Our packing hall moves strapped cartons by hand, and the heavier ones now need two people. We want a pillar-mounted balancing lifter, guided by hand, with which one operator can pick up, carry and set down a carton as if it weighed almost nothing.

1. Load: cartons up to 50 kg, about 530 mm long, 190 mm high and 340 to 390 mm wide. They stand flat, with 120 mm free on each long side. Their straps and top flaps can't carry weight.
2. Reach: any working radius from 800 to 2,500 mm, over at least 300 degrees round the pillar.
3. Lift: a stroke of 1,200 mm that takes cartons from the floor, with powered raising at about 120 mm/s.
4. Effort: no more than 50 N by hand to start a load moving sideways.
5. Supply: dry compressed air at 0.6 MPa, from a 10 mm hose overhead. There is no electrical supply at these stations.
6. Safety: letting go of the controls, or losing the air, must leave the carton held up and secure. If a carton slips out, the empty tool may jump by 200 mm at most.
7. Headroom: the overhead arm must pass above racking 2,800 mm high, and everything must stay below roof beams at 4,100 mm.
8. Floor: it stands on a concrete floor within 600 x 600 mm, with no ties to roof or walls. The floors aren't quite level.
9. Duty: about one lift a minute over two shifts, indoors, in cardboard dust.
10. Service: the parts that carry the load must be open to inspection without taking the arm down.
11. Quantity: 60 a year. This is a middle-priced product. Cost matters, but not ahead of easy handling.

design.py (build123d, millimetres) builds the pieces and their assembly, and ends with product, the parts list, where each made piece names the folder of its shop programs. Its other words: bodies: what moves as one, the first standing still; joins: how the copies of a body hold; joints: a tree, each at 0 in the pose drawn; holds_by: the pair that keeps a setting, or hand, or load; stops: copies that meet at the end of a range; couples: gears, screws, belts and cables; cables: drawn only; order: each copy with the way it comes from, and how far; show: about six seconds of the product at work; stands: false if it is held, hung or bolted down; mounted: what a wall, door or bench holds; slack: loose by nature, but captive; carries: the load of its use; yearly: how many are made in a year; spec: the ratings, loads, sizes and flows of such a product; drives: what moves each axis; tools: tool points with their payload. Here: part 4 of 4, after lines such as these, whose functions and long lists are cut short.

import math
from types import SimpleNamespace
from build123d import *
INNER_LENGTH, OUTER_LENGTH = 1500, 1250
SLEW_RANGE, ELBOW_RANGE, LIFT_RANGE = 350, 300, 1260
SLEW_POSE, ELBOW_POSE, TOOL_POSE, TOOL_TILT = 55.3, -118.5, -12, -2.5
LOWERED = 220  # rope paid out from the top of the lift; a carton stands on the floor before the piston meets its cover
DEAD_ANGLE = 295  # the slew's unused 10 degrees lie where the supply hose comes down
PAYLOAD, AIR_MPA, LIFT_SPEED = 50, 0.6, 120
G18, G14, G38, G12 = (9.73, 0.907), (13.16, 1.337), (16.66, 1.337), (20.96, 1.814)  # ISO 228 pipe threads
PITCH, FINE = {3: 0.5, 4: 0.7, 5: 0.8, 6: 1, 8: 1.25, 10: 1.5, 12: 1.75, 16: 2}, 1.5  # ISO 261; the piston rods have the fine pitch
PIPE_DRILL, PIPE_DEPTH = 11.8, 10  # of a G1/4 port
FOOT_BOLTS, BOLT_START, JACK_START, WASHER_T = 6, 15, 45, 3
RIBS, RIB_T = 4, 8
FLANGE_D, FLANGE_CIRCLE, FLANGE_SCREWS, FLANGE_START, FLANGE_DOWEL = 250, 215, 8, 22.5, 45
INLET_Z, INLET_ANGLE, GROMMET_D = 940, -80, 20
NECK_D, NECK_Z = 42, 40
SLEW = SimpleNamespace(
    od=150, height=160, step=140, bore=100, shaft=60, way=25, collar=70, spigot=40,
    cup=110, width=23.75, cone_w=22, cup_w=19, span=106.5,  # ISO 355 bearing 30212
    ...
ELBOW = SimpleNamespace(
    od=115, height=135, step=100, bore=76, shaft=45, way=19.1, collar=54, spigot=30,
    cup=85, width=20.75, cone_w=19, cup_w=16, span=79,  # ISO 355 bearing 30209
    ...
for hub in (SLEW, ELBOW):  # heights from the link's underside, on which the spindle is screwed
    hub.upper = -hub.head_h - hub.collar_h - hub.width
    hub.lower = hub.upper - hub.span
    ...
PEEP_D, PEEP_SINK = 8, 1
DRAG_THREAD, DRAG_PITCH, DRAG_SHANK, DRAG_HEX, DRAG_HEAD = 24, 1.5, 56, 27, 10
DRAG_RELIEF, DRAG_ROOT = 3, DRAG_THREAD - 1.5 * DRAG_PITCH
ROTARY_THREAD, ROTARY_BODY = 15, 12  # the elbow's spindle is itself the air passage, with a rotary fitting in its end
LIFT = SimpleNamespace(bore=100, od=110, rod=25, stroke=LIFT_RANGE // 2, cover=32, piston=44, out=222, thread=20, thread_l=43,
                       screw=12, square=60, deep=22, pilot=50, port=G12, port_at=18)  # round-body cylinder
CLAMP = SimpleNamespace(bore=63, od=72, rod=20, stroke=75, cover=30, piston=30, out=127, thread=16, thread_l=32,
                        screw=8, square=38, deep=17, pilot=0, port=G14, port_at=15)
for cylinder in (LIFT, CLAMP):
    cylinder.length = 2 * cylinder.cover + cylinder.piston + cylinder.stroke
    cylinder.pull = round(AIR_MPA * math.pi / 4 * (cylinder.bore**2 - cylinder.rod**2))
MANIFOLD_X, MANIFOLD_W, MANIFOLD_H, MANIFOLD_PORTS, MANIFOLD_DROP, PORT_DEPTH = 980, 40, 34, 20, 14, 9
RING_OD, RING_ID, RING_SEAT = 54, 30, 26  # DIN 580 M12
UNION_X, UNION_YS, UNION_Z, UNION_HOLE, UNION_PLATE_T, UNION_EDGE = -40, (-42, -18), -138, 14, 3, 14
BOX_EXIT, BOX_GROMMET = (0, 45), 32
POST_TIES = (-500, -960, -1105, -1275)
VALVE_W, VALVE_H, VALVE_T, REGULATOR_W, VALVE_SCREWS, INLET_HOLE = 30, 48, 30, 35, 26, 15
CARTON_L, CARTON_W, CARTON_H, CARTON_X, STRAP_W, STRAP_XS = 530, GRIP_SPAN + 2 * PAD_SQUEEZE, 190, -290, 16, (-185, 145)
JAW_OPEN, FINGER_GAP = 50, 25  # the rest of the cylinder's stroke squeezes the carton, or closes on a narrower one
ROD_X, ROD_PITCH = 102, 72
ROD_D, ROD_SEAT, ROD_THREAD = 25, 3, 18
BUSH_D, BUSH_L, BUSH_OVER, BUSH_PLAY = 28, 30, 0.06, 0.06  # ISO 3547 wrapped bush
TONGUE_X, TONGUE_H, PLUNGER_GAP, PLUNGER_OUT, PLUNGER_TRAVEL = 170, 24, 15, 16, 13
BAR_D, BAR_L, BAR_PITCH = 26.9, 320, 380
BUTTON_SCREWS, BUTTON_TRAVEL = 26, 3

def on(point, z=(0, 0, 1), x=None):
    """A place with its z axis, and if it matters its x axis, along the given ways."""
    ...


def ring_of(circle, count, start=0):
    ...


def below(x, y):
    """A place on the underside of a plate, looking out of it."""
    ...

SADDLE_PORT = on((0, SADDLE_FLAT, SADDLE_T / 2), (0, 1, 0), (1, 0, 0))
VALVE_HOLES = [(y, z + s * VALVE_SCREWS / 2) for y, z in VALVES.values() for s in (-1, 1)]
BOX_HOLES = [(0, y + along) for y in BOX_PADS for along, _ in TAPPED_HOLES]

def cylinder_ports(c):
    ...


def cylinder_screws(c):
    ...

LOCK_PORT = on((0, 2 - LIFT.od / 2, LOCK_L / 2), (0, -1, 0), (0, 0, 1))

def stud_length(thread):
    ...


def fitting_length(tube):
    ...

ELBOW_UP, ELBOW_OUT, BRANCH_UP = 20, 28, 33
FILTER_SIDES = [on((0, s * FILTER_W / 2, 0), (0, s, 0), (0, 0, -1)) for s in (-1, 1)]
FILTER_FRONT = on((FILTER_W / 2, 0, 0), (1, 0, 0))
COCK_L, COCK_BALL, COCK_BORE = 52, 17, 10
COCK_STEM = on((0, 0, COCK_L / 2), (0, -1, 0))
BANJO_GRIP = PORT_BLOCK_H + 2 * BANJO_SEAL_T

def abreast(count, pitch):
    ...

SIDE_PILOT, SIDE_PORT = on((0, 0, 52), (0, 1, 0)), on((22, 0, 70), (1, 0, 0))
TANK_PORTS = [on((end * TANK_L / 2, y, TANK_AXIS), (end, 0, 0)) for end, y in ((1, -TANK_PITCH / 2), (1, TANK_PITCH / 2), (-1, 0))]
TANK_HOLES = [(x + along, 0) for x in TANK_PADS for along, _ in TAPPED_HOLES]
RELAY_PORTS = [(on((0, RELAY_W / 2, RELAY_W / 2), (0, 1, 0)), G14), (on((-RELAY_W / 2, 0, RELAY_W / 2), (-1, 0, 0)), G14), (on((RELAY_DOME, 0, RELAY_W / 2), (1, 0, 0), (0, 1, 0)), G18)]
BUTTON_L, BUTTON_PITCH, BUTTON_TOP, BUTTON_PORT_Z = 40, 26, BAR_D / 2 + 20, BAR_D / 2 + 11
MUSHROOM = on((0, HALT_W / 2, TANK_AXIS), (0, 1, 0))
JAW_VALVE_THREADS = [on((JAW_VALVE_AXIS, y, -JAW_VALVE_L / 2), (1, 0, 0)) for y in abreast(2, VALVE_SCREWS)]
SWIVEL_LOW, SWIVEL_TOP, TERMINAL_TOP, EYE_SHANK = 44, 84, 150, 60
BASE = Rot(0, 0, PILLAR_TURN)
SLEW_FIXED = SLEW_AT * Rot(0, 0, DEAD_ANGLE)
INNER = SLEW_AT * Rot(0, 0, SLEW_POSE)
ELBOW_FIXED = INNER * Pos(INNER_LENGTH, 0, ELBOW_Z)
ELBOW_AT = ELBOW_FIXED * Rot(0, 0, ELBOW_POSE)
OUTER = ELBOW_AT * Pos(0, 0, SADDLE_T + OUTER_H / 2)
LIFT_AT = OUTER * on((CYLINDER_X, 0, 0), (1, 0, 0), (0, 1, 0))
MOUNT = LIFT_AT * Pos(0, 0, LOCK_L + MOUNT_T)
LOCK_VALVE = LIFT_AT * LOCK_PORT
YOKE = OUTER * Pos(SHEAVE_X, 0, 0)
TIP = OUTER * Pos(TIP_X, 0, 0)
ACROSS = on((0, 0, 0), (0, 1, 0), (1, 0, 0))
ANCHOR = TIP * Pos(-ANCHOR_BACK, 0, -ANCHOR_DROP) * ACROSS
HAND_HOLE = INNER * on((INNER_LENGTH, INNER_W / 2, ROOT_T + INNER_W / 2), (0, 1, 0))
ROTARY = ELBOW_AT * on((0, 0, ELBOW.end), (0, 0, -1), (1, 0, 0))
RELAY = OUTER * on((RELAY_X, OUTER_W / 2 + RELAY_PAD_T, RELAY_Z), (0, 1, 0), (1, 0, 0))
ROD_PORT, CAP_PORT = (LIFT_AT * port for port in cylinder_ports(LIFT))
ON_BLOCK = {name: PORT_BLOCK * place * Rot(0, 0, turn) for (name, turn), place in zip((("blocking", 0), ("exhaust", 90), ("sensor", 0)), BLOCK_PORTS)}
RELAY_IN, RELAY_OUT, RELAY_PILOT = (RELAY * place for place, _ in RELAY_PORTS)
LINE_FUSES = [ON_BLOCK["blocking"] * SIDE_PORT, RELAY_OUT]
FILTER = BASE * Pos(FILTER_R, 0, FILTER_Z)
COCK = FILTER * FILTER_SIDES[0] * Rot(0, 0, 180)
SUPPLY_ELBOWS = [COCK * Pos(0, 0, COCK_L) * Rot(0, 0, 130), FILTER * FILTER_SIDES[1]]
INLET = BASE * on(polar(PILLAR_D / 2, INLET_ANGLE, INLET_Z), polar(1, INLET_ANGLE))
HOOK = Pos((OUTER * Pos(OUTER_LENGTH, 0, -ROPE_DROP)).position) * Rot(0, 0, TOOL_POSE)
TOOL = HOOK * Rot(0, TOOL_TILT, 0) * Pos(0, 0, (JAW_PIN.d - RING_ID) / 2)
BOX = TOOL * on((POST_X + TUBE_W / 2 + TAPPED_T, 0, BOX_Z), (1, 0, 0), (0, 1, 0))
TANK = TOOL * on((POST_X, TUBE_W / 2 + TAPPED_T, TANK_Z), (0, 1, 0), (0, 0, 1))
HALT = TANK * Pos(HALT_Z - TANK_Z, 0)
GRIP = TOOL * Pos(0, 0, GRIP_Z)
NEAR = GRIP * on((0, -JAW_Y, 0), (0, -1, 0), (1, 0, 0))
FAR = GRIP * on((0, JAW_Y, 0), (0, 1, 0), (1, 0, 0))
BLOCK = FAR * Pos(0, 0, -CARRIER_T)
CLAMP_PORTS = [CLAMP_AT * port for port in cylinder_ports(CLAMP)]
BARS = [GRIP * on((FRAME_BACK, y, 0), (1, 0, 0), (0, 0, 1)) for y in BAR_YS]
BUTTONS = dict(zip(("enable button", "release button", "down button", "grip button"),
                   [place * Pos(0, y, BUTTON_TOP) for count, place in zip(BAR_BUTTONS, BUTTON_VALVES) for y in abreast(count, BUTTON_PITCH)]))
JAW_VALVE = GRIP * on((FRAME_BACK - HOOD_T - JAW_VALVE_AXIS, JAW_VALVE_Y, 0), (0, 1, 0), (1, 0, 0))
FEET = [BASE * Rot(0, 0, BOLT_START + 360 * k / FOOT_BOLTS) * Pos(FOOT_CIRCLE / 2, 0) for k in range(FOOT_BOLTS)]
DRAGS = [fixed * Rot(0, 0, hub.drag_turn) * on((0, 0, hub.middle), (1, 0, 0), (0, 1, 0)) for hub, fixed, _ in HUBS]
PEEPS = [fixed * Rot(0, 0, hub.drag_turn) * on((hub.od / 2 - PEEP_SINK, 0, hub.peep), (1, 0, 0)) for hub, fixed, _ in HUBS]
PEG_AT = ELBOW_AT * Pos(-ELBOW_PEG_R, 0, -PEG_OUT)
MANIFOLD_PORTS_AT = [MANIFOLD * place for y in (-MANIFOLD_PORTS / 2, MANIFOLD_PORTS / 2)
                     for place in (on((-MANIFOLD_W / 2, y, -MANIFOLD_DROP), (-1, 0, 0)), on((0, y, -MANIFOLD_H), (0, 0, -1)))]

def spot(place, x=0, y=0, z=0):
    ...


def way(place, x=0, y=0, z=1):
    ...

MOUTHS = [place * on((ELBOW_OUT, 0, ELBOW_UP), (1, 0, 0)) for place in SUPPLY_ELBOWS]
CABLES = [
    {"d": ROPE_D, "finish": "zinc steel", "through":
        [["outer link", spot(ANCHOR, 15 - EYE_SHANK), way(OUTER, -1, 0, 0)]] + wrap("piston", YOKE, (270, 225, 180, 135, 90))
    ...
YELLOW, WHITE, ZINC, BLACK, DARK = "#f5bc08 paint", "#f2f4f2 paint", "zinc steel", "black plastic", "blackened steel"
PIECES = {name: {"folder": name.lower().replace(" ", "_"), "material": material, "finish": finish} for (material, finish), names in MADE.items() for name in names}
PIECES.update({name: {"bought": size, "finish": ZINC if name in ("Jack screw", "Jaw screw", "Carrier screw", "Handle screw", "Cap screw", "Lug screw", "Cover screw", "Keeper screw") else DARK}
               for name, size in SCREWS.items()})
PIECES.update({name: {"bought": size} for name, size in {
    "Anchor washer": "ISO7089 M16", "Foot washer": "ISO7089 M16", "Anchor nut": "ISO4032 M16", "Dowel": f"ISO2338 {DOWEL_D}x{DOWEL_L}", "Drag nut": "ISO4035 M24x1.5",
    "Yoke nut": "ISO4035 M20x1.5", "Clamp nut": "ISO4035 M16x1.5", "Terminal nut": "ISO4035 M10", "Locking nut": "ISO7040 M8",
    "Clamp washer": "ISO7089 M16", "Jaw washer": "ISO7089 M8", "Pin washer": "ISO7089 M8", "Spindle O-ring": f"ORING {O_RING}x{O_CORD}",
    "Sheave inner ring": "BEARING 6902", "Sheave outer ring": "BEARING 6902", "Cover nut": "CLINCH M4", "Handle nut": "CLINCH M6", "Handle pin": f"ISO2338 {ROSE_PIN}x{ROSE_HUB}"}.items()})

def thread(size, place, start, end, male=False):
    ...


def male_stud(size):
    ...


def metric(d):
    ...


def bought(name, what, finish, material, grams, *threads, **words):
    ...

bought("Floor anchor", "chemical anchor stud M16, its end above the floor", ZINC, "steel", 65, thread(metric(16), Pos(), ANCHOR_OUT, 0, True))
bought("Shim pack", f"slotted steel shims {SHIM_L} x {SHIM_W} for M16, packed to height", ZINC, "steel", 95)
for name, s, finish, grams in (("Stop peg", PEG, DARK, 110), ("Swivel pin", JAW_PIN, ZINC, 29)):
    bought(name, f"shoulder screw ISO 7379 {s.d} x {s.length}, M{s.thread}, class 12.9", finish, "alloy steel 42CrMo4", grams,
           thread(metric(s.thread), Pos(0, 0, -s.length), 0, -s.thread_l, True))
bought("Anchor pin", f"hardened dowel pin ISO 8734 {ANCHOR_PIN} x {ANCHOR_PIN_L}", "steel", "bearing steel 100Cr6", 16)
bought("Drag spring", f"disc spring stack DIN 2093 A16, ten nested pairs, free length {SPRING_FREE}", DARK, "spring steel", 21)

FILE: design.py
for name, hub, bearing, size, grams in (("Slew", SLEW, 30212, 12, (310, 600, 110, 170, 26, 16)), ("Elbow", ELBOW, 30209, 9, (160, 320, 60, 115, 15, 10))):
    bought(name + " cup", f"tapered roller bearing {bearing}", "steel", "bearing steel 100Cr6", grams[0])
    bought(name + " cone", f"tapered roller bearing {bearing}", "steel", "bearing steel 100Cr6", grams[1])
    bought(name + " seal", f"shaft seal DIN 3760 {hub.head} x {hub.seal} x {hub.seal_w}", "black rubber", "rubber NBR", grams[2])
    bought(name + " locknut", f"bearing locknut DIN 981 KM{size}", "steel", "steel", grams[3], thread((hub.shaft, hub.pitch), Pos(), 0, hub.nut_h))
    bought(name + " tab washer", f"tab washer DIN 5406 MB{size}", "steel", "steel", grams[4])
    bought(name + " upper shield", f"sheet-metal sealing ring {bearing} JV", ZINC, "steel", grams[5])
    bought(name + " lower shield", f"sheet-metal sealing ring {bearing} AV", ZINC, "steel", grams[5])
    PIECES[name + " spindle"]["threads"] = [thread((hub.shaft, hub.pitch), Pos(), hub.back, hub.end, True)]
for name, hub in (("Slew housing", SLEW), ("Elbow boss", ELBOW)):
    PIECES[name]["threads"] = [thread((DRAG_THREAD, DRAG_PITCH), on((0, 0, hub.middle), (1, 0, 0)), hub.flat, hub.bore / 2),
                               thread(metric(PEEP_D), on((0, 0, hub.peep), (1, 0, 0)), hub.od / 2, hub.cup / 2)]
PIECES["Elbow spindle"]["threads"].append(thread(G12, Pos(0, 0, ELBOW.end), 0, ROTARY_THREAD))
PIECES["Drag screw"]["threads"] = [thread((DRAG_THREAD, DRAG_PITCH), Pos(), -DRAG_RELIEF, -DRAG_SHANK, True)]
for name, c, what, grams in (("Lift", LIFT, "low-friction round air cylinder, bore 100, stroke 630, long rod, 1 MPa", (5300, 4270)),
                             ("Clamp", CLAMP, "round air cylinder, bore 63, stroke 75, long rod, 1 MPa", (950, 850))):
    bought(name + " cylinder", what, "aluminium", "aluminium", grams[0], *[thread(metric(c.screw), place, 0, -c.deep) for place in cylinder_screws(c)],
           *[thread(c.port, place, 0, -0.75 * c.port[0]) for place in cylinder_ports(c)])
    bought(name + " rod", what, "chrome", "steel", grams[1], thread((c.thread, FINE), Pos(), 0, c.thread_l, True))
FILTER_UNIT, COCK_UNIT, UNION_UNIT = "filter-regulator G3/8 with mist separator, 0.05 to 0.85 MPa", "venting ball valve G3/8", "push-in bulkhead union for 8 mm tube"
bought("Filter regulator", FILTER_UNIT, "aluminium", "aluminium", 380, *[thread(G38, side, 0, -13) for side in FILTER_SIDES], thread(G18, FILTER_FRONT, 0, -9))
bought("Regulator bonnet", FILTER_UNIT, BLACK, "acetal (POM)", 90, thread((NECK_D, 1.5), Pos(), NECK_Z, NECK_Z + 16, True))
bought("Panel nut", "panel nut M42 x 1.5", BLACK, "acetal (POM)", 8, thread((NECK_D, 1.5), Pos(), 0, 8))
bought("Gauge", "pressure gauge 42, G1/8, 0 to 1 MPa", "chrome", "steel", 50, male_stud(G18))
bought("Air cock", COCK_UNIT, "nickel", "brass", 140, male_stud(G38), thread(G38, Pos(0, 0, COCK_L), 0, -13))
bought("Cock handle", COCK_UNIT, "#e0501e plastic", "brass", 25)
bought("Supply elbow", "push-in swivel elbow G3/8 for 10 mm tube", BLACK, "PBT", 35, male_stud(G38))
bought("Relay check valve", "push-in check valve G1/4 for 10 mm tube, free from tube to thread", "nickel", "brass", 36, male_stud(G14))
bought("Pilot throttle", "push-in one-way throttle elbow G1/8 for 8 mm tube, free from thread to tube", "nickel", "brass", 26, male_stud(G18))
bought("Pilot fitting", "push-in fitting G1/8 for 8 mm tube", "nickel", "brass", 14, male_stud(G18))
bought("Saddle elbow", "push-in swivel elbow G1/4 for 10 mm tube", "nickel", "brass", 32, male_stud(G14))
bought("Rotary fitting", "rotary push-in fitting G1/2 for 10 mm tube, ball bearing", "nickel", "brass", 85, male_stud(G12))
bought("Reservoir fitting", "push-in fitting G1/8 for 6 mm tube", "nickel", "brass", 10, male_stud(G18))
bought("Clamp fitting", "push-in throttle elbow G1/4 with two sockets for 6 mm tube", "nickel", "brass", 42, male_stud(G14))
bought("Grip check valve", "pilot-operated check valve with throttle and manual release, banjo G1/4, for 6 mm tube", "nickel", "brass", 55, male_stud(G14))
bought("Check valve", "push-in check valve G1/8 for 6 mm tube, free from tube to thread", "nickel", "brass", 18, male_stud(G18))
bought("Reservoir", "air reservoir 0.33 l, 1.6 MPa, on a foot, three G1/8 ports", "aluminium", "aluminium", 300, *[thread(G18, place, 0, -PORT_DEPTH) for place in TANK_PORTS])
bought("Banjo bolt", "banjo bolt G1/2", "nickel", "brass", 105, thread(G12, Pos(), 6 - BANJO_GRIP, -BANJO_GRIP - stud_length(G12), True))
bought("Bonded seal", "bonded seal G1/2, steel with NBR lip", ZINC, "steel", 4)
bought("Rod lock", f"one-way rod lock for a {LIFT.rod} mm rod, spring applied, holds 5 kN against retraction, freed by air from 0.35 MPa or by hand", "aluminium", "aluminium", 1650,
       thread(G14, LOCK_PORT, 0, -PIPE_DEPTH))
bought("Lock valve", "screw-in 3/2 air valve G1/4, normally closed, piloted, with inlet throttle and quick exhaust", "#d8d2a8 plastic", "aluminium", 75, male_stud(G14))
for name, more in (("Blocking valve", "900 l/min"), ("Exhaust valve", "with manual release")):
    bought(name, "screw-in 2/2 air valve G1/4, normally closed, opened by one pilot and shut by a second, " + more, "#d8d2a8 plastic", "aluminium", 130,
           male_stud(G14), thread(G14, SIDE_PORT, 0, -PIPE_DEPTH))
bought("Exhaust throttle", "throttle silencer G1/4", "white plastic", "HDPE", 15, male_stud(G14))
bought("Load sensor", "screw-in pressure-decay sensor valve G1/4, passes its supply below a pressure that is set from 0.05 to 0.3 MPa", "#d8d2a8 plastic", "aluminium", 55, male_stud(G14))
bought("Line fuse", "excess-flow valve G1/4 for 10 mm tube, adjustable, self-resetting, shuts from thread to tube", "nickel", "brass", 50, male_stud(G14))
bought("Silencer", "throttle silencer and breather filter G1/2, set to a 4.5 mm orifice", "white plastic", "HDPE", 45, male_stud(G12))
bought("Relay", "air-piloted precision regulator G1/4, 0.01 to 0.8 MPa", "aluminium", "aluminium", 380, *[thread(size, place, 0, -11) for place, size in RELAY_PORTS])
bought("Splitter", "push-in distributor block, four ports", "white plastic", "PBT", 45)
bought("Bulkhead union", UNION_UNIT, BLACK, "PBT", 22, thread((UNION_HOLE, 1), Pos(), 0, 12, True))
bought("Union nut", "bulkhead nut M14 x 1", "nickel", "brass", 4, thread((UNION_HOLE, 1), Pos(), 0, 4))
VALVE_THREADS = [thread(metric(4), below(0, y), 0, -9) for y in abreast(2, VALVE_SCREWS)]
bought("Distributor", "push-in distributor, 8 mm to one 6 mm and four 4 mm ports", BLACK, "PBT", 50, *VALVE_THREADS)
for name, what, grams in (
        ("Setting regulator", "miniature precision regulator with a gauge in its knob, 0.01 to 0.25 MPa, relieves within 0.002 MPa", 140),
        ("Grip regulator", "miniature relieving regulator with a gauge in its lockable knob, 0.05 to 0.6 MPa", 140),
        ("Selector valve", "3/2 air valve with universal ports, piloted both ways, with detent", 100),
        ("Bias relay", "miniature biasing air relay, its outlet 0 to 0.05 MPa over its signal", 110),
        ("Up valve", "3/2 air valve with universal ports, piloted, spring return", 95),
        ("Clamp valve", "5/2 air valve, piloted both ways, with detent and a meter-in throttle at A", 110),
        ("Proof valve", "pressure sequence valve, 3/2, normally closed, opens at 0.4 MPa", 100),
        ("Supply monitor", "minimum-pressure valve, 3/2, vents its outlet while its pilot is under 0.4 MPa", 100),
        ("Interlock valve", "3/2 air valve, normally closed, piloted, spring return", 95),
        ("Shuttle valve", "shuttle valve (OR)", 80)):
    bought(name, what, "aluminium", "aluminium", grams, *VALVE_THREADS)
STOP_UNIT, JAW_UNIT = "3/2 emergency stop air valve, normally open, with a latching mushroom", "3/2 plunger air valve, normally open, spring return, trips at 3 of 13 mm"
bought("Stop valve", STOP_UNIT, "aluminium", "aluminium", 90)
bought("Stop button", STOP_UNIT, "#c0281e plastic", "acetal (POM)", 6)
bought("Jaw valve", JAW_UNIT, "aluminium", "aluminium", 85, *[thread(metric(4), place, 0, -9) for place in JAW_VALVE_THREADS])
bought("Plunger", JAW_UNIT, "steel", "steel", 12)
SWIVEL_UNIT = "ball-bearing lifting swivel with jaw, 500 kg"
for name, knob, what, grams in (("Enable valve", "Enable button", "3/2 push-button air valve", 75), ("Button valve", "Button", "triple 3/2 push-button air valve", 190)):
    what += " with spring return and guard collar"
    bought(name, what, "aluminium", "aluminium", grams, *[thread(metric(4), Pos(x, 0), BAR_D / 2, BUTTON_TOP - 9) for x in abreast(2, BUTTON_SCREWS)])
    bought(knob, what, "#7a1c14 plastic", "acetal (POM)", 4)
bought("Swivel barrel", SWIVEL_UNIT, ZINC, "steel", 110, thread(metric(10), Pos(0, 0, SWIVEL_TOP), 0, -17))
bought("Swivel jaw", SWIVEL_UNIT, ZINC, "steel", 100)
bought("Rope terminal", "swaged stud terminal M10 for 5 mm wire rope", ZINC, "steel", 75, thread(metric(10), Pos(0, 0, SWIVEL_TOP), -14, 20, True))
bought("Rope eye", "swaged eye terminal for 5 mm wire rope", ZINC, "steel", 35)
bought("Eye bolt", "lifting eye bolt DIN 580 M12", ZINC, "steel", 170, thread(metric(12), Pos(0, 0, -RING_SEAT), 0, -20.5, True))
bought("Guide bush", f"PTFE-lined plain bush ISO 3547 {ROD_D} x {BUSH_D} x {BUSH_L}", "steel", "steel", 28)
for name, hole, grams in (("Pillar grommet", GROMMET_D, 3), ("Hood grommet", GROMMET_D, 2), ("Box grommet", BOX_GROMMET, 3)):
    bought(name, f"rubber grommet for a {hole} mm hole", "black rubber", "rubber EPDM", grams)
for name, what, grams in (("Link plug", "ribbed plug for a 50 mm hole", 12), ("Tube plug", "ribbed plug for 40 x 40 tube", 8), ("Bar plug", "ribbed plug for 27 mm tube", 3)):
    bought(name, what, "#f5bc08 plastic", "LDPE", grams, flexible=True)
bought("Pillar tie", "cable tie 8 x 650", "white plastic", "PA6", 8, flexible=True)
bought("Post tie", "cable tie 8 x 250", "white plastic", "PA6", 3, flexible=True)
bought("Hose tie", "cable tie 4 x 100", "white plastic", "PA6", 1, flexible=True)
bought("Carton", "packed carton", "#dcc096 paint", "card", 18000, prop=True)
bought("Strap", "carton strap", "white plastic", "PP", 8, prop=True, flexible=True)


def copies(name, last, first=1):
    return [f"{name}-{k}" for k in range(first, last + 1)]


def one(*names):
    return [name + "-1" for name in names]


def put(names, place, x=0, y=0, z=1, travel=60):
    return {"put": [names] if isinstance(names, str) else names, "from": way(place, x, y, z), "travel": travel}


def group(name, first, *steps):
    return {"group": name, "steps": [{"put": [first]}, *steps]}


def hub_steps(name, k, fixed, turning):
    """The upper cone is pressed on the spindle; the housing with cups and seal goes over it, then lower cone, shield, washer and nut."""
    return [put(f"{k} cone-1", turning, z=-1, travel=180),
            group(name + " hub", f"@{name} housing", put(f"{k} upper shield-1", fixed), put(f"{k} cup-1", fixed), put(f"{k} seal-1", fixed), put(f"{k} cup-2", fixed, z=-1)),
            put(f"@{name} hub", turning, z=-1, travel=220), put(f"{k} cone-2", turning, z=-1), put(f"{k} lower shield-1", turning, z=-1),
            put(f"{k} tab washer-1", turning, z=-1), put(f"{k} locknut-1", turning, z=-1)]


def drag_steps(k):
    return [group(f"drag {k}", f"Drag screw-{k}", put(f"Drag nut-{k}", DRAGS[k - 1], z=-1), put(f"Drag spring-{k}", DRAGS[k - 1], z=-1), put(f"Drag pad-{k}", DRAGS[k - 1], z=-1)),
            put(f"@drag {k}", DRAGS[k - 1], travel=70), put(f"Peephole plug-{k}", PEEPS[k - 1], travel=20)]


def sheave_steps(k, place):
    ring = [[f"Sheave inner ring-{n}", f"Sheave outer ring-{n}"] for n in (2 * k - 1, 2 * k)]
    return group(f"sheave {k}", f"Sheave-{k}", put(ring[0], place, z=-1, travel=20), put(f"Sheave spacer-{3 * k - 1}", place, travel=20), put(ring[1], place, travel=20))


WORLD = Pos()
ON_BARS = [one("Enable valve", "Enable button"), ["Button valve-1", *copies("Button", 3)]]
IN_BOX = {-1: one("Up valve", "Selector valve", "Clamp valve", "Distributor", "Bias relay", "Proof valve"),
          1: one("Supply monitor", "Interlock valve", "Shuttle valve", "Grip regulator") + copies("Setting regulator", 2)}
RIB_WAYS = [BASE * Rot(0, 0, 360 * k / RIBS) for k in range(RIBS)]
ORDER = [
    {"put": copies("Floor anchor", 6)}, put("Floor plate-1", WORLD), put(copies("Anchor washer", 6), WORLD), put(copies("Anchor nut", 6), WORLD),
    group("pillar", "Pillar tube-1", put("Foot flange-1", WORLD, z=-1), put("Head flange-1", WORLD),
          *[put(f"{name}-{k + 1}", place, 1, 0, 0, 120) for name in ("Gusset", "Head rib") for k, place in enumerate(RIB_WAYS)],
          put(copies("Jack screw", 6), WORLD), put("Dowel-1", WORLD), put("Pillar grommet-1", INLET, travel=20)),
    put("@pillar", WORLD), *[put(f"Shim pack-{k}", place, 1, 0, 0) for k, place in enumerate(FEET, 1)], put(copies("Foot washer", 6), WORLD), put(copies("Foot bolt", 6), WORLD),
    put("Filter bracket-1", BASE, 1, 0, 0), put(copies("Bracket screw", 2), BASE, 1, 0, 0, 20),
    group("air set", "Filter regulator-1", put("Regulator bonnet-1", WORLD), put("Gauge-1", FILTER * FILTER_FRONT), put(one("Air cock", "Cock handle"), COCK),
          *[put(f"Supply elbow-{k + 1}", place) for k, place in enumerate(SUPPLY_ELBOWS)]),
    put("@air set", WORLD, z=-1, travel=110), put("Panel nut-1", WORLD, travel=100),
    group("inner link", "Inner link-1", put("Root plate-1", INNER, z=-1), put("Elbow seat-1", INNER), put("Link cap-1", INNER, -1, 0, 0), put("Link cap-2", INNER, 1, 0, 0),
          put("Striker-1", INNER, z=-1), put(copies("Slew cushion", 2), INNER, z=-1), put("Striker keeper-1", INNER, z=-1), put(copies("Keeper screw", 4), INNER, z=-1),
          put("Dowel-2", INNER), put("Slew spindle-1", INNER, z=-1), put(copies("Slew spindle screw", 8), INNER, z=-1),
          group("slew housing", "Slew housing-1", put("Slew flange-1", WORLD, z=-1), put("Slew stop-1", SLEW_FIXED, 1, 0, 0)),
          *hub_steps("slew", "Slew", SLEW_FIXED, INNER), *drag_steps(1)),
    put("@inner link", WORLD),
    *[{"put": [f"Hub screw-{k}"], "path": [[0, 0, -45], spot(BASE, x, y)]} for k, (x, y) in enumerate(ring_of(FLANGE_CIRCLE, FLANGE_SCREWS, FLANGE_START), 1)],
    group("outer link", "Outer link-1", put("Link flange-1", OUTER, -1, 0, 0), put("Saddle-1", OUTER, z=-1), put("Relay pad-1", RELAY),
          put(copies("Tapped pad", 2), OUTER, z=-1), put("Saddle elbow-1", ELBOW_AT * SADDLE_PORT, travel=20),
          group("stop", "Stop peg-1", put("Stop buffer-1", PEG_AT)), put("@stop", PEG_AT, z=-1),
          put("Spindle O-ring-1", OUTER, z=-1), put("Elbow spindle-1", OUTER, z=-1), put(copies("Elbow spindle screw", 6), OUTER, z=-1),
          group("lift drive", "Cylinder mount-1", put(["Dowel-3", "Dowel-4"], MOUNT), put("Rod lock-1", MOUNT, z=-1), put("Lock valve-1", LOCK_VALVE),
                put(one("Lift cylinder", "Lift rod"), MOUNT, z=-1, travel=440), put(copies("Cylinder screw", 4), MOUNT, travel=110),
                group("port block", "Port block-1", *[put(name, place) for name, place in zip(one("Blocking valve", "Exhaust valve", "Load sensor"), ON_BLOCK.values())],
                      put("Line fuse-1", LINE_FUSES[0]), put("Exhaust throttle-1", ON_BLOCK["exhaust"] * SIDE_PORT)),
                put("Bonded seal-1", ROD_PORT), put("@port block", ROD_PORT), put("Bonded seal-2", ROD_PORT), put("Banjo bolt-1", ROD_PORT),
                put("Silencer-1", CAP_PORT), put("Yoke nut-1", MOUNT), put("Yoke-1", MOUNT),
                sheave_steps(1, YOKE * ACROSS), put("@sheave 1", MOUNT, travel=100), put(["Sheave spacer-1", "Sheave spacer-3"], MOUNT), put("Yoke pin-1", YOKE * ACROSS),
                put("Slider-1", YOKE * ACROSS), put(copies("Slider screw", 2), YOKE * ACROSS), put("Slider-2", YOKE * ACROSS, z=-1), put(copies("Slider screw", 4, 3), YOKE * ACROSS, z=-1)),
          put("@lift drive", MOUNT, z=-1, travel=500), put(copies("Mount screw", 6), MOUNT, travel=40),
          group("tip head", "Tip cheek-2", put("Tip pin-1", TIP * ACROSS), put("Sheave spacer-4", TIP * ACROSS), sheave_steps(2, TIP * ACROSS), put("@sheave 2", TIP * ACROSS),
                put("Sheave spacer-6", TIP * ACROSS), *[put(name, ANCHOR) for name in ("Anchor pin-1", "Anchor spacer-1", "Rope eye-1", "Anchor spacer-2", "Tip cheek-1")]),
          put("@tip head", OUTER, 1, 0, 0, 210), put(copies("Cheek screw", 4), TIP * ACROSS), put(copies("Cheek screw", 8, 5), TIP * ACROSS, z=-1),
          put("Tip cap-1", OUTER, 1, 0, 0), put(copies("Cap screw", 2), OUTER, 1, 0, 0), put("Rope guide-1", OUTER, z=-1), put(copies("Guide screw", 3), OUTER, z=-1),
          put("Coil manifold-1", OUTER, z=-1), put(copies("Manifold screw", 2), OUTER, z=-1), put(["Pilot fitting-1", "Pilot fitting-3"], OUTER, -1, 0, 0, 20),
          put(["Pilot fitting-2", "Pilot fitting-4"], OUTER, z=-1), put("Splitter-1", OUTER, z=-1), put(copies("Splitter screw", 2), OUTER, z=-1),
          group("relay", "Relay-1", put("Relay check valve-1", RELAY_IN), put("Line fuse-2", RELAY_OUT), put("Pilot throttle-1", RELAY_PILOT)),
          put("@relay", RELAY), put(copies("Relay screw", 2), RELAY, travel=70),
          group("elbow housing", "Elbow boss-1", put("Elbow flange-1", WORLD, z=-1), put("Elbow stop-1", ELBOW_FIXED, 1, 0, 0)),
          *hub_steps("elbow", "Elbow", ELBOW_FIXED, ELBOW_AT), put("Rotary fitting-1", ROTARY)),
    put("@outer link", WORLD),
    *[{"put": copies("Seat screw", k + 1, k), "path": [[0, 0, 40], [100 * v for v in way(INNER, side, 0, 0)]]} for k, side in ((1, -1), (3, 1))],
    *drag_steps(2), put("Link plug-1", WORLD), put("Link plug-2", HAND_HOLE),
    {"put": copies("Pillar tie", 2) + copies("Hose tie", 2), "in_place": "tied"},
    put("Rope terminal-1", HOOK, z=-1), put("Terminal nut-1", HOOK, z=-1), put(one("Swivel barrel", "Swivel jaw"), HOOK, z=-1),
    group("tool", "Hood-1", put("Near plate-1", NEAR), put("Far plate-1", FAR), put("Bridge-1", GRIP), put(copies("Handle nut", 8), GRIP, -1, 0, 0, 20), put("Hood grommet-1", GRIP),
          put(one("Jaw valve", "Plunger"), GRIP, -1, 0, 0, 200), put(copies("Jaw valve screw", 2), GRIP, 1, 0, 0, 20),
          group("carriage", "Carriage-1", put(["Guide bush-1", "Guide bush-3"], BLOCK), put(["Guide bush-2", "Guide bush-4"], BLOCK, z=-1),
                put("Jaw carrier-1", BLOCK), put(copies("Carriage screw", 4), BLOCK),
                group("clamp drive", "Clamp nut-1", put(one("Clamp cylinder", "Clamp rod"), BLOCK, z=-1), put("Clamp washer-1", BLOCK),
                      put(one("Grip check valve", "Clamp fitting"), CLAMP_PORTS[0], travel=20)),
                put("@clamp drive", BLOCK, z=-1), put("Rod coupling-1", BLOCK), put("Jaw-2", FAR), put(copies("Jaw washer", 8, 5), FAR), put(copies("Carrier screw", 4), FAR),
                put("Jaw pad-2", FAR, z=-1)),
          put("@carriage", GRIP, -1, 0, 0, 200), put(copies("Guide rod", 2), FAR, travel=480), put(copies("Rod screw", 2), NEAR), put(copies("Clamp cylinder screw", 4), NEAR),
          put("Jaw-1", NEAR), put(copies("Jaw washer", 4), NEAR), put(copies("Jaw screw", 4), NEAR), put("Jaw pad-1", NEAR, z=-1),
          *[step for k, bar in enumerate(BARS, 1) for step in (
              group(f"handle {k}", f"Handlebar-{k}", put(f"Handle flange-{k}", bar, z=-1), put(f"Handle pin-{k}", bar, 1, 0, 0), put(f"Bar plug-{k}", bar),
                    put(ON_BARS[k - 1], GRIP), put(copies("Button valve screw", 2 * k, 2 * k - 1), GRIP, z=-1)),
              put(f"@handle {k}", bar))],
          put(copies("Handle screw", 8), BARS[0], travel=30),
          group("hanger", "Post-1", put("Top member-1", TOOL), put("Post foot-1", TOOL, z=-1), put("Knee-1", TOOL, 1, 0, 0), put("Union plate-1", TOOL, z=-1),
                put(copies("Tapped pad", 4, 3), BOX), put(copies("Tapped pad", 7, 5), TANK), put("Tube plug-1", TOOL, -1, 0, 0), put("Tube plug-2", TOOL, 1, 0, 0), put("Eye lug-1", TOOL),
                put(copies("Lug screw", 2), TOOL, z=-1, travel=70), put("Eye bolt-1", TOOL), put(copies("Bulkhead union", 2), TOOL, -1, 0, 0), put(copies("Union nut", 2), TOOL, 1, 0, 0, 35)),
          put("@hanger", TOOL), put(copies("Post screw", 4), TOOL),
          group("valve box", "Valve box-1", put(copies("Cover nut", 4), BOX, z=-1, travel=10), put("Box grommet-1", BOX, 0, -1, 0, 20),
                *[{"put": [name], "path": [[15 * v for v in way(BOX)], [150 * v for v in way(BOX, side, 0, 0)]]} for side, names in IN_BOX.items() for name in names],
                put(copies("Valve screw", len(VALVE_HOLES)), BOX, z=-1, travel=20)),
          put("@valve box", BOX), put(copies("Box screw", len(BOX_HOLES)), BOX, travel=20), put("Box cover-1", BOX, travel=120), put(copies("Cover screw", 4), BOX, travel=20),
          put("Reservoir-1", TANK), put(copies("Reservoir screw", len(TANK_HOLES)), TANK, travel=20),
          *[put(name, TANK * place, travel=20) for name, place in zip(["Check valve-1", *copies("Reservoir fitting", 2)], TANK_PORTS)],
          put(one("Stop valve", "Stop button"), HALT), put(copies("Stop valve screw", 2), HALT),
          {"put": copies("Post tie", len(POST_TIES)), "in_place": "tied"}),
    put("@tool", HOOK, z=-1), put("Swivel pin-1", HOOK, 0, -1, 0), put("Pin washer-1", HOOK, 0, 1, 0), put("Locking nut-1", HOOK, 0, 1, 0),
    group("load", "Carton-1", {"put": copies("Strap", 2), "in_place": "tied"}), put("@load", GRIP, -1, 0, 0, 400)]

WELDS = [  # MAG fillet welds
    *[("Pillar tube-1", name) for name in one("Foot flange", "Head flange") + copies("Gusset", RIBS) + copies("Head rib", RIBS)],
    *[("Foot flange-1", name) for name in copies("Gusset", RIBS)], *[("Head flange-1", name) for name in copies("Head rib", RIBS)],
    *[("Slew housing-1", name) for name in one("Slew flange", "Slew stop")], *[("Elbow boss-1", name) for name in one("Elbow flange", "Elbow stop")],
    *[("Inner link-1", name) for name in one("Root plate", "Elbow seat") + copies("Link cap", 2)],
    *[("Outer link-1", name) for name in one("Link flange", "Saddle", "Relay pad") + copies("Tapped pad", 2)], ("Link flange-1", "Saddle-1"),
    *[("Post-1", name) for name in one("Top member", "Post foot", "Knee") + copies("Tapped pad", 7, 3)], *[("Top member-1", name) for name in one("Knee", "Union plate")],
    *[("Hood-1", name) for name in one("Near plate", "Far plate", "Bridge")], *[("Bridge-1", name) for name in one("Near plate", "Far plate")]]
PRESSED = [  # the handle pins also get retaining compound
    *[(name, "Slew housing-1") for name in copies("Slew cup", 2) + ["Slew seal-1"]], *[(name, "Elbow boss-1") for name in copies("Elbow cup", 2) + ["Elbow seal-1"]],
    ("Slew cone-1", "Slew spindle-1"), ("Elbow cone-1", "Elbow spindle-1"),
    ("Dowel-1", "Head flange-1"), ("Dowel-2", "Elbow seat-1"), ("Dowel-3", "Cylinder mount-1"), ("Dowel-4", "Cylinder mount-1"),
    *[(f"Sheave outer ring-{k}", f"Sheave-{(k + 1) // 2}") for k in range(1, 5)], *[(name, "Carriage-1") for name in copies("Guide bush", 4)],
    *[(name, "Valve box-1") for name in copies("Cover nut", 4)], *[(name, "Hood-1") for name in copies("Handle nut", 8)],
    *[(name, "Inner link-1") for name in copies("Link plug", 2)], *[(name, "Top member-1") for name in copies("Tube plug", 2)],
    *[pair for k in (1, 2) for pair in ((f"Handle pin-{k}", f"Handle flange-{k}"), (f"Bar plug-{k}", f"Handlebar-{k}"))]]
SNAPPED = [("Pillar grommet-1", "Pillar tube-1"), ("Box grommet-1", "Valve box-1"), ("Hood grommet-1", "Hood-1")]
GLUED = [(f"Jaw pad-{k}", f"Jaw-{k}") for k in (1, 2)]
TIED = [*[(name, "Pillar tube-1") for name in copies("Pillar tie", 2)], *[(name, "Post-1") for name in copies("Post tie", len(POST_TIES))],
        *[(name, "Carton-1") for name in copies("Strap", 2)]]


def drag_set(k):
    return [f"{name}-{k}" for name in ("Drag pad", "Drag spring", "Drag screw", "Drag nut")]


BODIES = {
    "pillar": ["Pillar tube-1"],
    "inner link": one("Inner link", "Root plate", "Slew spindle", "Slew lower shield", "Slew tab washer", "Slew locknut", "Striker", "Striker keeper", "Elbow seat",
                      "Elbow flange", "Elbow boss", "Elbow stop", "Elbow seal", "Elbow upper shield") + copies("Link cap", 2) + copies("Link plug", 2) + copies("Slew cone", 2)
    + copies("Slew spindle screw", 8) + copies("Slew cushion", 2) + copies("Keeper screw", 4) + copies("Seat screw", 4) + copies("Elbow cup", 2) + drag_set(2) + ["Dowel-2", "Peephole plug-2"],
    "outer link": one("Outer link", "Saddle", "Link flange", "Relay pad", "Saddle elbow", "Elbow spindle", "Elbow lower shield", "Elbow tab washer", "Elbow locknut",
                      "Cylinder mount", "Lift cylinder", "Blocking valve", "Silencer", "Tip pin", "Tip cap", "Rope guide", "Anchor pin", "Rope eye",
                      "Rotary fitting", "Spindle O-ring", "Port block", "Banjo bolt", "Exhaust valve", "Exhaust throttle", "Load sensor", "Rod lock", "Lock valve",
                      "Coil manifold", "Splitter", "Relay", "Relay check valve", "Pilot throttle", "Stop peg", "Stop buffer") + ["Dowel-3", "Dowel-4"]
    + [copy for name in ("Elbow cone", "Tapped pad", "Tip cheek", "Anchor spacer", "Cap screw", "Manifold screw", "Splitter screw", "Relay screw", "Bonded seal", "Line fuse", "Hose tie")
       for copy in copies(name, 2)]
    + copies("Elbow spindle screw", 6) + copies("Mount screw", 6) + copies("Cylinder screw", 4) + copies("Cheek screw", 8) + copies("Guide screw", 3)
    + copies("Sheave inner ring", 4, 3) + copies("Sheave spacer", 6, 4) + copies("Pilot fitting", 4),
    "piston": one("Lift rod", "Yoke", "Yoke nut", "Yoke pin") + copies("Slider", 2) + copies("Slider screw", 4) + copies("Sheave inner ring", 2) + copies("Sheave spacer", 3),
    "yoke sheave": ["Sheave-1"] + copies("Sheave outer ring", 2),
    "tip sheave": ["Sheave-2"] + copies("Sheave outer ring", 4, 3),
    "rope end": one("Rope terminal", "Terminal nut", "Swivel barrel"),
    "swivel": one("Swivel jaw", "Swivel pin", "Pin washer", "Locking nut"),
    "tool": one("Eye bolt", "Eye lug", "Top member", "Post", "Knee", "Post foot", "Union plate", "Valve box", "Box cover", "Box grommet",
                "Reservoir", "Check valve", "Stop valve", "Jaw valve", "Hood", "Near plate", "Far plate", "Bridge", "Hood grommet",
                "Clamp cylinder", "Grip check valve", "Clamp fitting", "Jaw", "Jaw pad", "Enable valve", "Button valve", "Carton")
    + [copy for name in ("Lug screw", "Tube plug", "Bulkhead union", "Union nut", "Reservoir fitting", "Stop valve screw", "Jaw valve screw", "Guide rod", "Rod screw",
                         "Handle flange", "Handlebar", "Handle pin", "Bar plug", "Strap") for copy in copies(name, 2)]
    + [copy for name in ("Post screw", "Box screw", "Cover nut", "Cover screw", "Reservoir screw", "Clamp cylinder screw", "Jaw washer", "Jaw screw", "Button valve screw")
       for copy in copies(name, 4)]
    + copies("Tapped pad", 7, 3) + copies("Handle nut", 8) + copies("Handle screw", 8) + copies("Post tie", len(POST_TIES)) + copies("Valve screw", len(VALVE_HOLES))
    + IN_BOX[-1] + IN_BOX[1],
    "sliding jaw": one("Carriage", "Jaw carrier", "Clamp rod", "Rod coupling", "Clamp washer", "Clamp nut") + ["Jaw-2", "Jaw pad-2"] + copies("Jaw washer", 8, 5)
    + copies("Carrier screw", 4) + copies("Carriage screw", 4) + copies("Guide bush", 4),
    "cock": ["Cock handle-1"], "enable button": ["Enable button-1"], "grip button": ["Button-1"], "release button": ["Button-2"], "down button": ["Button-3"],
    "stop button": ["Stop button-1"], "plunger": ["Plunger-1"]}

SLEW_LAST = DEAD_ANGLE - (360 - SLEW_RANGE) / 2 - SLEW_POSE
SLEW_ENDS = [round(SLEW_LAST - SLEW_RANGE, 1), round(SLEW_LAST, 1)]
ELBOW_ENDS = [-ELBOW_RANGE / 2 - ELBOW_POSE, ELBOW_RANGE / 2 - ELBOW_POSE]
LOAD_AT = spot(GRIP, CARTON_X)

product = {
    "name": "Pillar-mounted pneumatic rope balancer with folding jib and carton clamp",
    "yearly": 60,
    "pieces": PIECES,
    "bodies": BODIES,
    "joins": [[*pair, how] for pairs, how in ((WELDS, "weld"), (PRESSED, "press"), (SNAPPED, "snap"), (GLUED, "glue"), (TIED, "tie")) for pair in pairs],
    "joints": [
        {"name": "slew", "type": "hinge", "on": "pillar", "moves": "inner link", "at": spot(INNER, z=SLEW.middle), "axis": [0, 0, 1], "range": SLEW_ENDS,
         "holds_by": ["Drag pad-1", "Slew spindle-1"]},
        {"name": "elbow", "type": "hinge", "on": "inner link", "moves": "outer link", "at": spot(ELBOW_AT, z=ELBOW.middle), "axis": [0, 0, 1], "range": ELBOW_ENDS,
         "holds_by": ["Drag pad-2", "Elbow spindle-1"]},
        {"name": "lift", "type": "cord", "on": "outer link", "moves": "rope end", "at": spot(OUTER, OUTER_LENGTH), "axis": [0, 0, -1], "range": [-LOWERED, LIFT_RANGE - LOWERED]},
        {"name": "stroke", "type": "slide", "on": "outer link", "moves": "piston", "at": spot(LIFT_AT), "axis": way(LIFT_AT), "range": [-LOWERED / 2, LIFT.stroke - LOWERED / 2]},
        {"name": "yoke sheave", "type": "hinge", "on": "piston", "moves": "yoke sheave", "at": spot(YOKE), "axis": way(YOKE * ACROSS)},
        {"name": "tip sheave", "type": "hinge", "on": "outer link", "moves": "tip sheave", "at": spot(TIP), "axis": way(TIP * ACROSS)},
        # The swivel has no stop: the coiled hose draws the tool back from half a turn
        {"name": "tool turn", "type": "hinge", "on": "rope end", "moves": "swivel", "at": spot(HOOK, z=SWIVEL_LOW), "axis": [0, 0, 1], "range": [-180, 180], "holds_by": "hand"},
        # The tool hangs by its weight, and its eye rocks both ways on the pin; the hand only steadies it
        {"name": "tool swing", "type": "hinge", "on": "swivel", "moves": "tool", "at": spot(HOOK), "axis": way(HOOK * ACROSS), "slack": True, "holds_by": "hand"},

        {"name": "clamp", "type": "slide", "on": "tool", "moves": "sliding jaw", "at": spot(BLOCK, ROD_X), "axis": way(FAR), "range": [0, JAW_OPEN]},
        {"name": "cock", "type": "hinge", "on": "pillar", "moves": "cock", "at": spot(COCK * COCK_STEM), "axis": way(COCK * COCK_STEM), "range": [0, 90],
         "holds_by": ["Cock handle-1", "Air cock-1"]},
        # A spring inside the valve returns each button
        *[{"name": name, "type": "slide", "on": "tool", "moves": name, "at": spot(place), "axis": way(place, z=-1), "range": [0, BUTTON_TRAVEL], "holds_by": "hand"}
          for name, place in BUTTONS.items()],
        {"name": "stop button", "type": "slide", "on": "tool", "moves": "stop button", "at": spot(HALT * MUSHROOM), "axis": way(HALT * MUSHROOM, z=-1), "range": [0, BUTTON_TRAVEL],
         "holds_by": ["Stop button-1", "Stop valve-1"]},
        # The carrier's tongue presses the plunger when no carton is between the jaws, and a spring inside the valve returns it
        {"name": "plunger", "type": "slide", "on": "tool", "moves": "plunger", "at": spot(JAW_VALVE), "axis": way(JAW_VALVE, z=-1), "range": [0, PLUNGER_TRAVEL], "holds_by": "load"}],
    "stops": [
        *[{"joint": "slew", "at": at, "between": ["Striker-1", "Slew stop-1"]} for at in SLEW_ENDS],
        *[{"joint": "elbow", "at": at, "between": ["Stop buffer-1", "Elbow stop-1"]} for at in ELBOW_ENDS],
        *[{"joint": "stroke", "at": at, "between": ["Lift rod-1", "Lift cylinder-1"]} for at in (-LOWERED / 2, LIFT.stroke - LOWERED / 2)],
        {"joint": "clamp", "at": 0, "between": ["Jaw pad-2", "Carton-1"]}, {"joint": "clamp", "at": JAW_OPEN, "between": ["Clamp rod-1", "Clamp cylinder-1"]},
        *[{"joint": name, "at": at, "between": BODIES[name] + ["Enable valve-1" if name == "enable button" else "Button valve-1"]} for name in BUTTONS for at in (0, BUTTON_TRAVEL)],
        *[{"joint": "stop button", "at": at, "between": ["Stop button-1", "Stop valve-1"]} for at in (0, BUTTON_TRAVEL)],
        *[{"joint": "plunger", "at": at, "between": ["Plunger-1", "Jaw valve-1"]} for at in (0, PLUNGER_TRAVEL)]],
    "couples": [{"follows": "stroke", "drive": "lift", "ratio": 0.5, "cable": True}],
    "drives": [
        # The ratings are the cylinders' at the rail's pressure; the load and grip regulators are set lower.
        # The lift's brakes are the rod lock, against rising, and the blocking valve, which traps the air in the cylinder, against sinking
        {"joint": "lift", "by": ["Lift cylinder-1", "Lift rod-1"], "rated": round(0.6 * LIFT.pull / 2), "peak": round(0.9 * LIFT.pull / 2), "speed": LIFT_SPEED, "brake": True},
        {"joint": "clamp", "by": ["Clamp cylinder-1", "Clamp rod-1"], "rated": round(0.8 * CLAMP.pull), "peak": CLAMP.pull, "speed": 100}],
    "tools": [{"on": "Jaw pad-1", "at": LOAD_AT, "payload_kg": PAYLOAD}],
    "cables": CABLES,
    "order": ORDER,
    "show": [
        {"move": {"enable button": BUTTON_TRAVEL, "grip button": BUTTON_TRAVEL}, "seconds": 0.2},
        {"move": {"lift": -200}, "seconds": 1},
        {"move": {"grip button": 0}, "seconds": 0.1},
        {"move": {"slew": -45, "elbow": 75, "tool turn": 60}, "seconds": 2},
        {"move": {"down button": BUTTON_TRAVEL}, "seconds": 0.1},
        {"move": {"lift": 960}, "seconds": 2},
        {"move": {"down button": 0, "release button": BUTTON_TRAVEL}, "seconds": 0.2},
        {"move": {"clamp": JAW_OPEN}, "seconds": 0.5},
        {"move": {"release button": 0, "grip button": BUTTON_TRAVEL, "clamp": 0}, "seconds": 0.5},
        {"move": {"lift": 0}, "seconds": 1.5},
        {"move": {"grip button": 0}, "seconds": 0.1},
        {"move": {"slew": 0, "elbow": 0, "tool turn": 0}, "seconds": 1.5},
        {"move": {"enable button": 0}, "seconds": 0.1}],
    "carries": [{"on": copies("Jaw pad", 2), "newtons": round(PAYLOAD * 9.81)}],
    "stands": False,
    "mounted": copies("Floor anchor", FOOT_BOLTS) + ["Floor plate-1"],
    "spec": {"grams": 225000, "flows": [
        {"of": "air", "bar": 10 * AIR_MPA, "in": spot(MOUTHS[0], z=-5), "out": spot(MOUTHS[1], z=-5), "open": {"cock": 0}, "shut": {"cock": 90}, "bore": 7},
        {"of": "air", "bar": 10 * AIR_MPA, "in": spot(ROTARY, z=fitting_length(10) + ROTARY_BODY - 3), "out": spot(ELBOW_AT * SADDLE_PORT, ELBOW_OUT - 3, 0, ELBOW_UP), "bore": 7},
        *[{"of": "air", "bar": 10 * AIR_MPA, "in": spot(inlet, z=fitting_length(8) - 3), "out": spot(outlet, z=fitting_length(8) - 3), "bore": 5}
          for inlet, outlet in (MANIFOLD_PORTS_AT[:2], MANIFOLD_PORTS_AT[2:])]]},
}
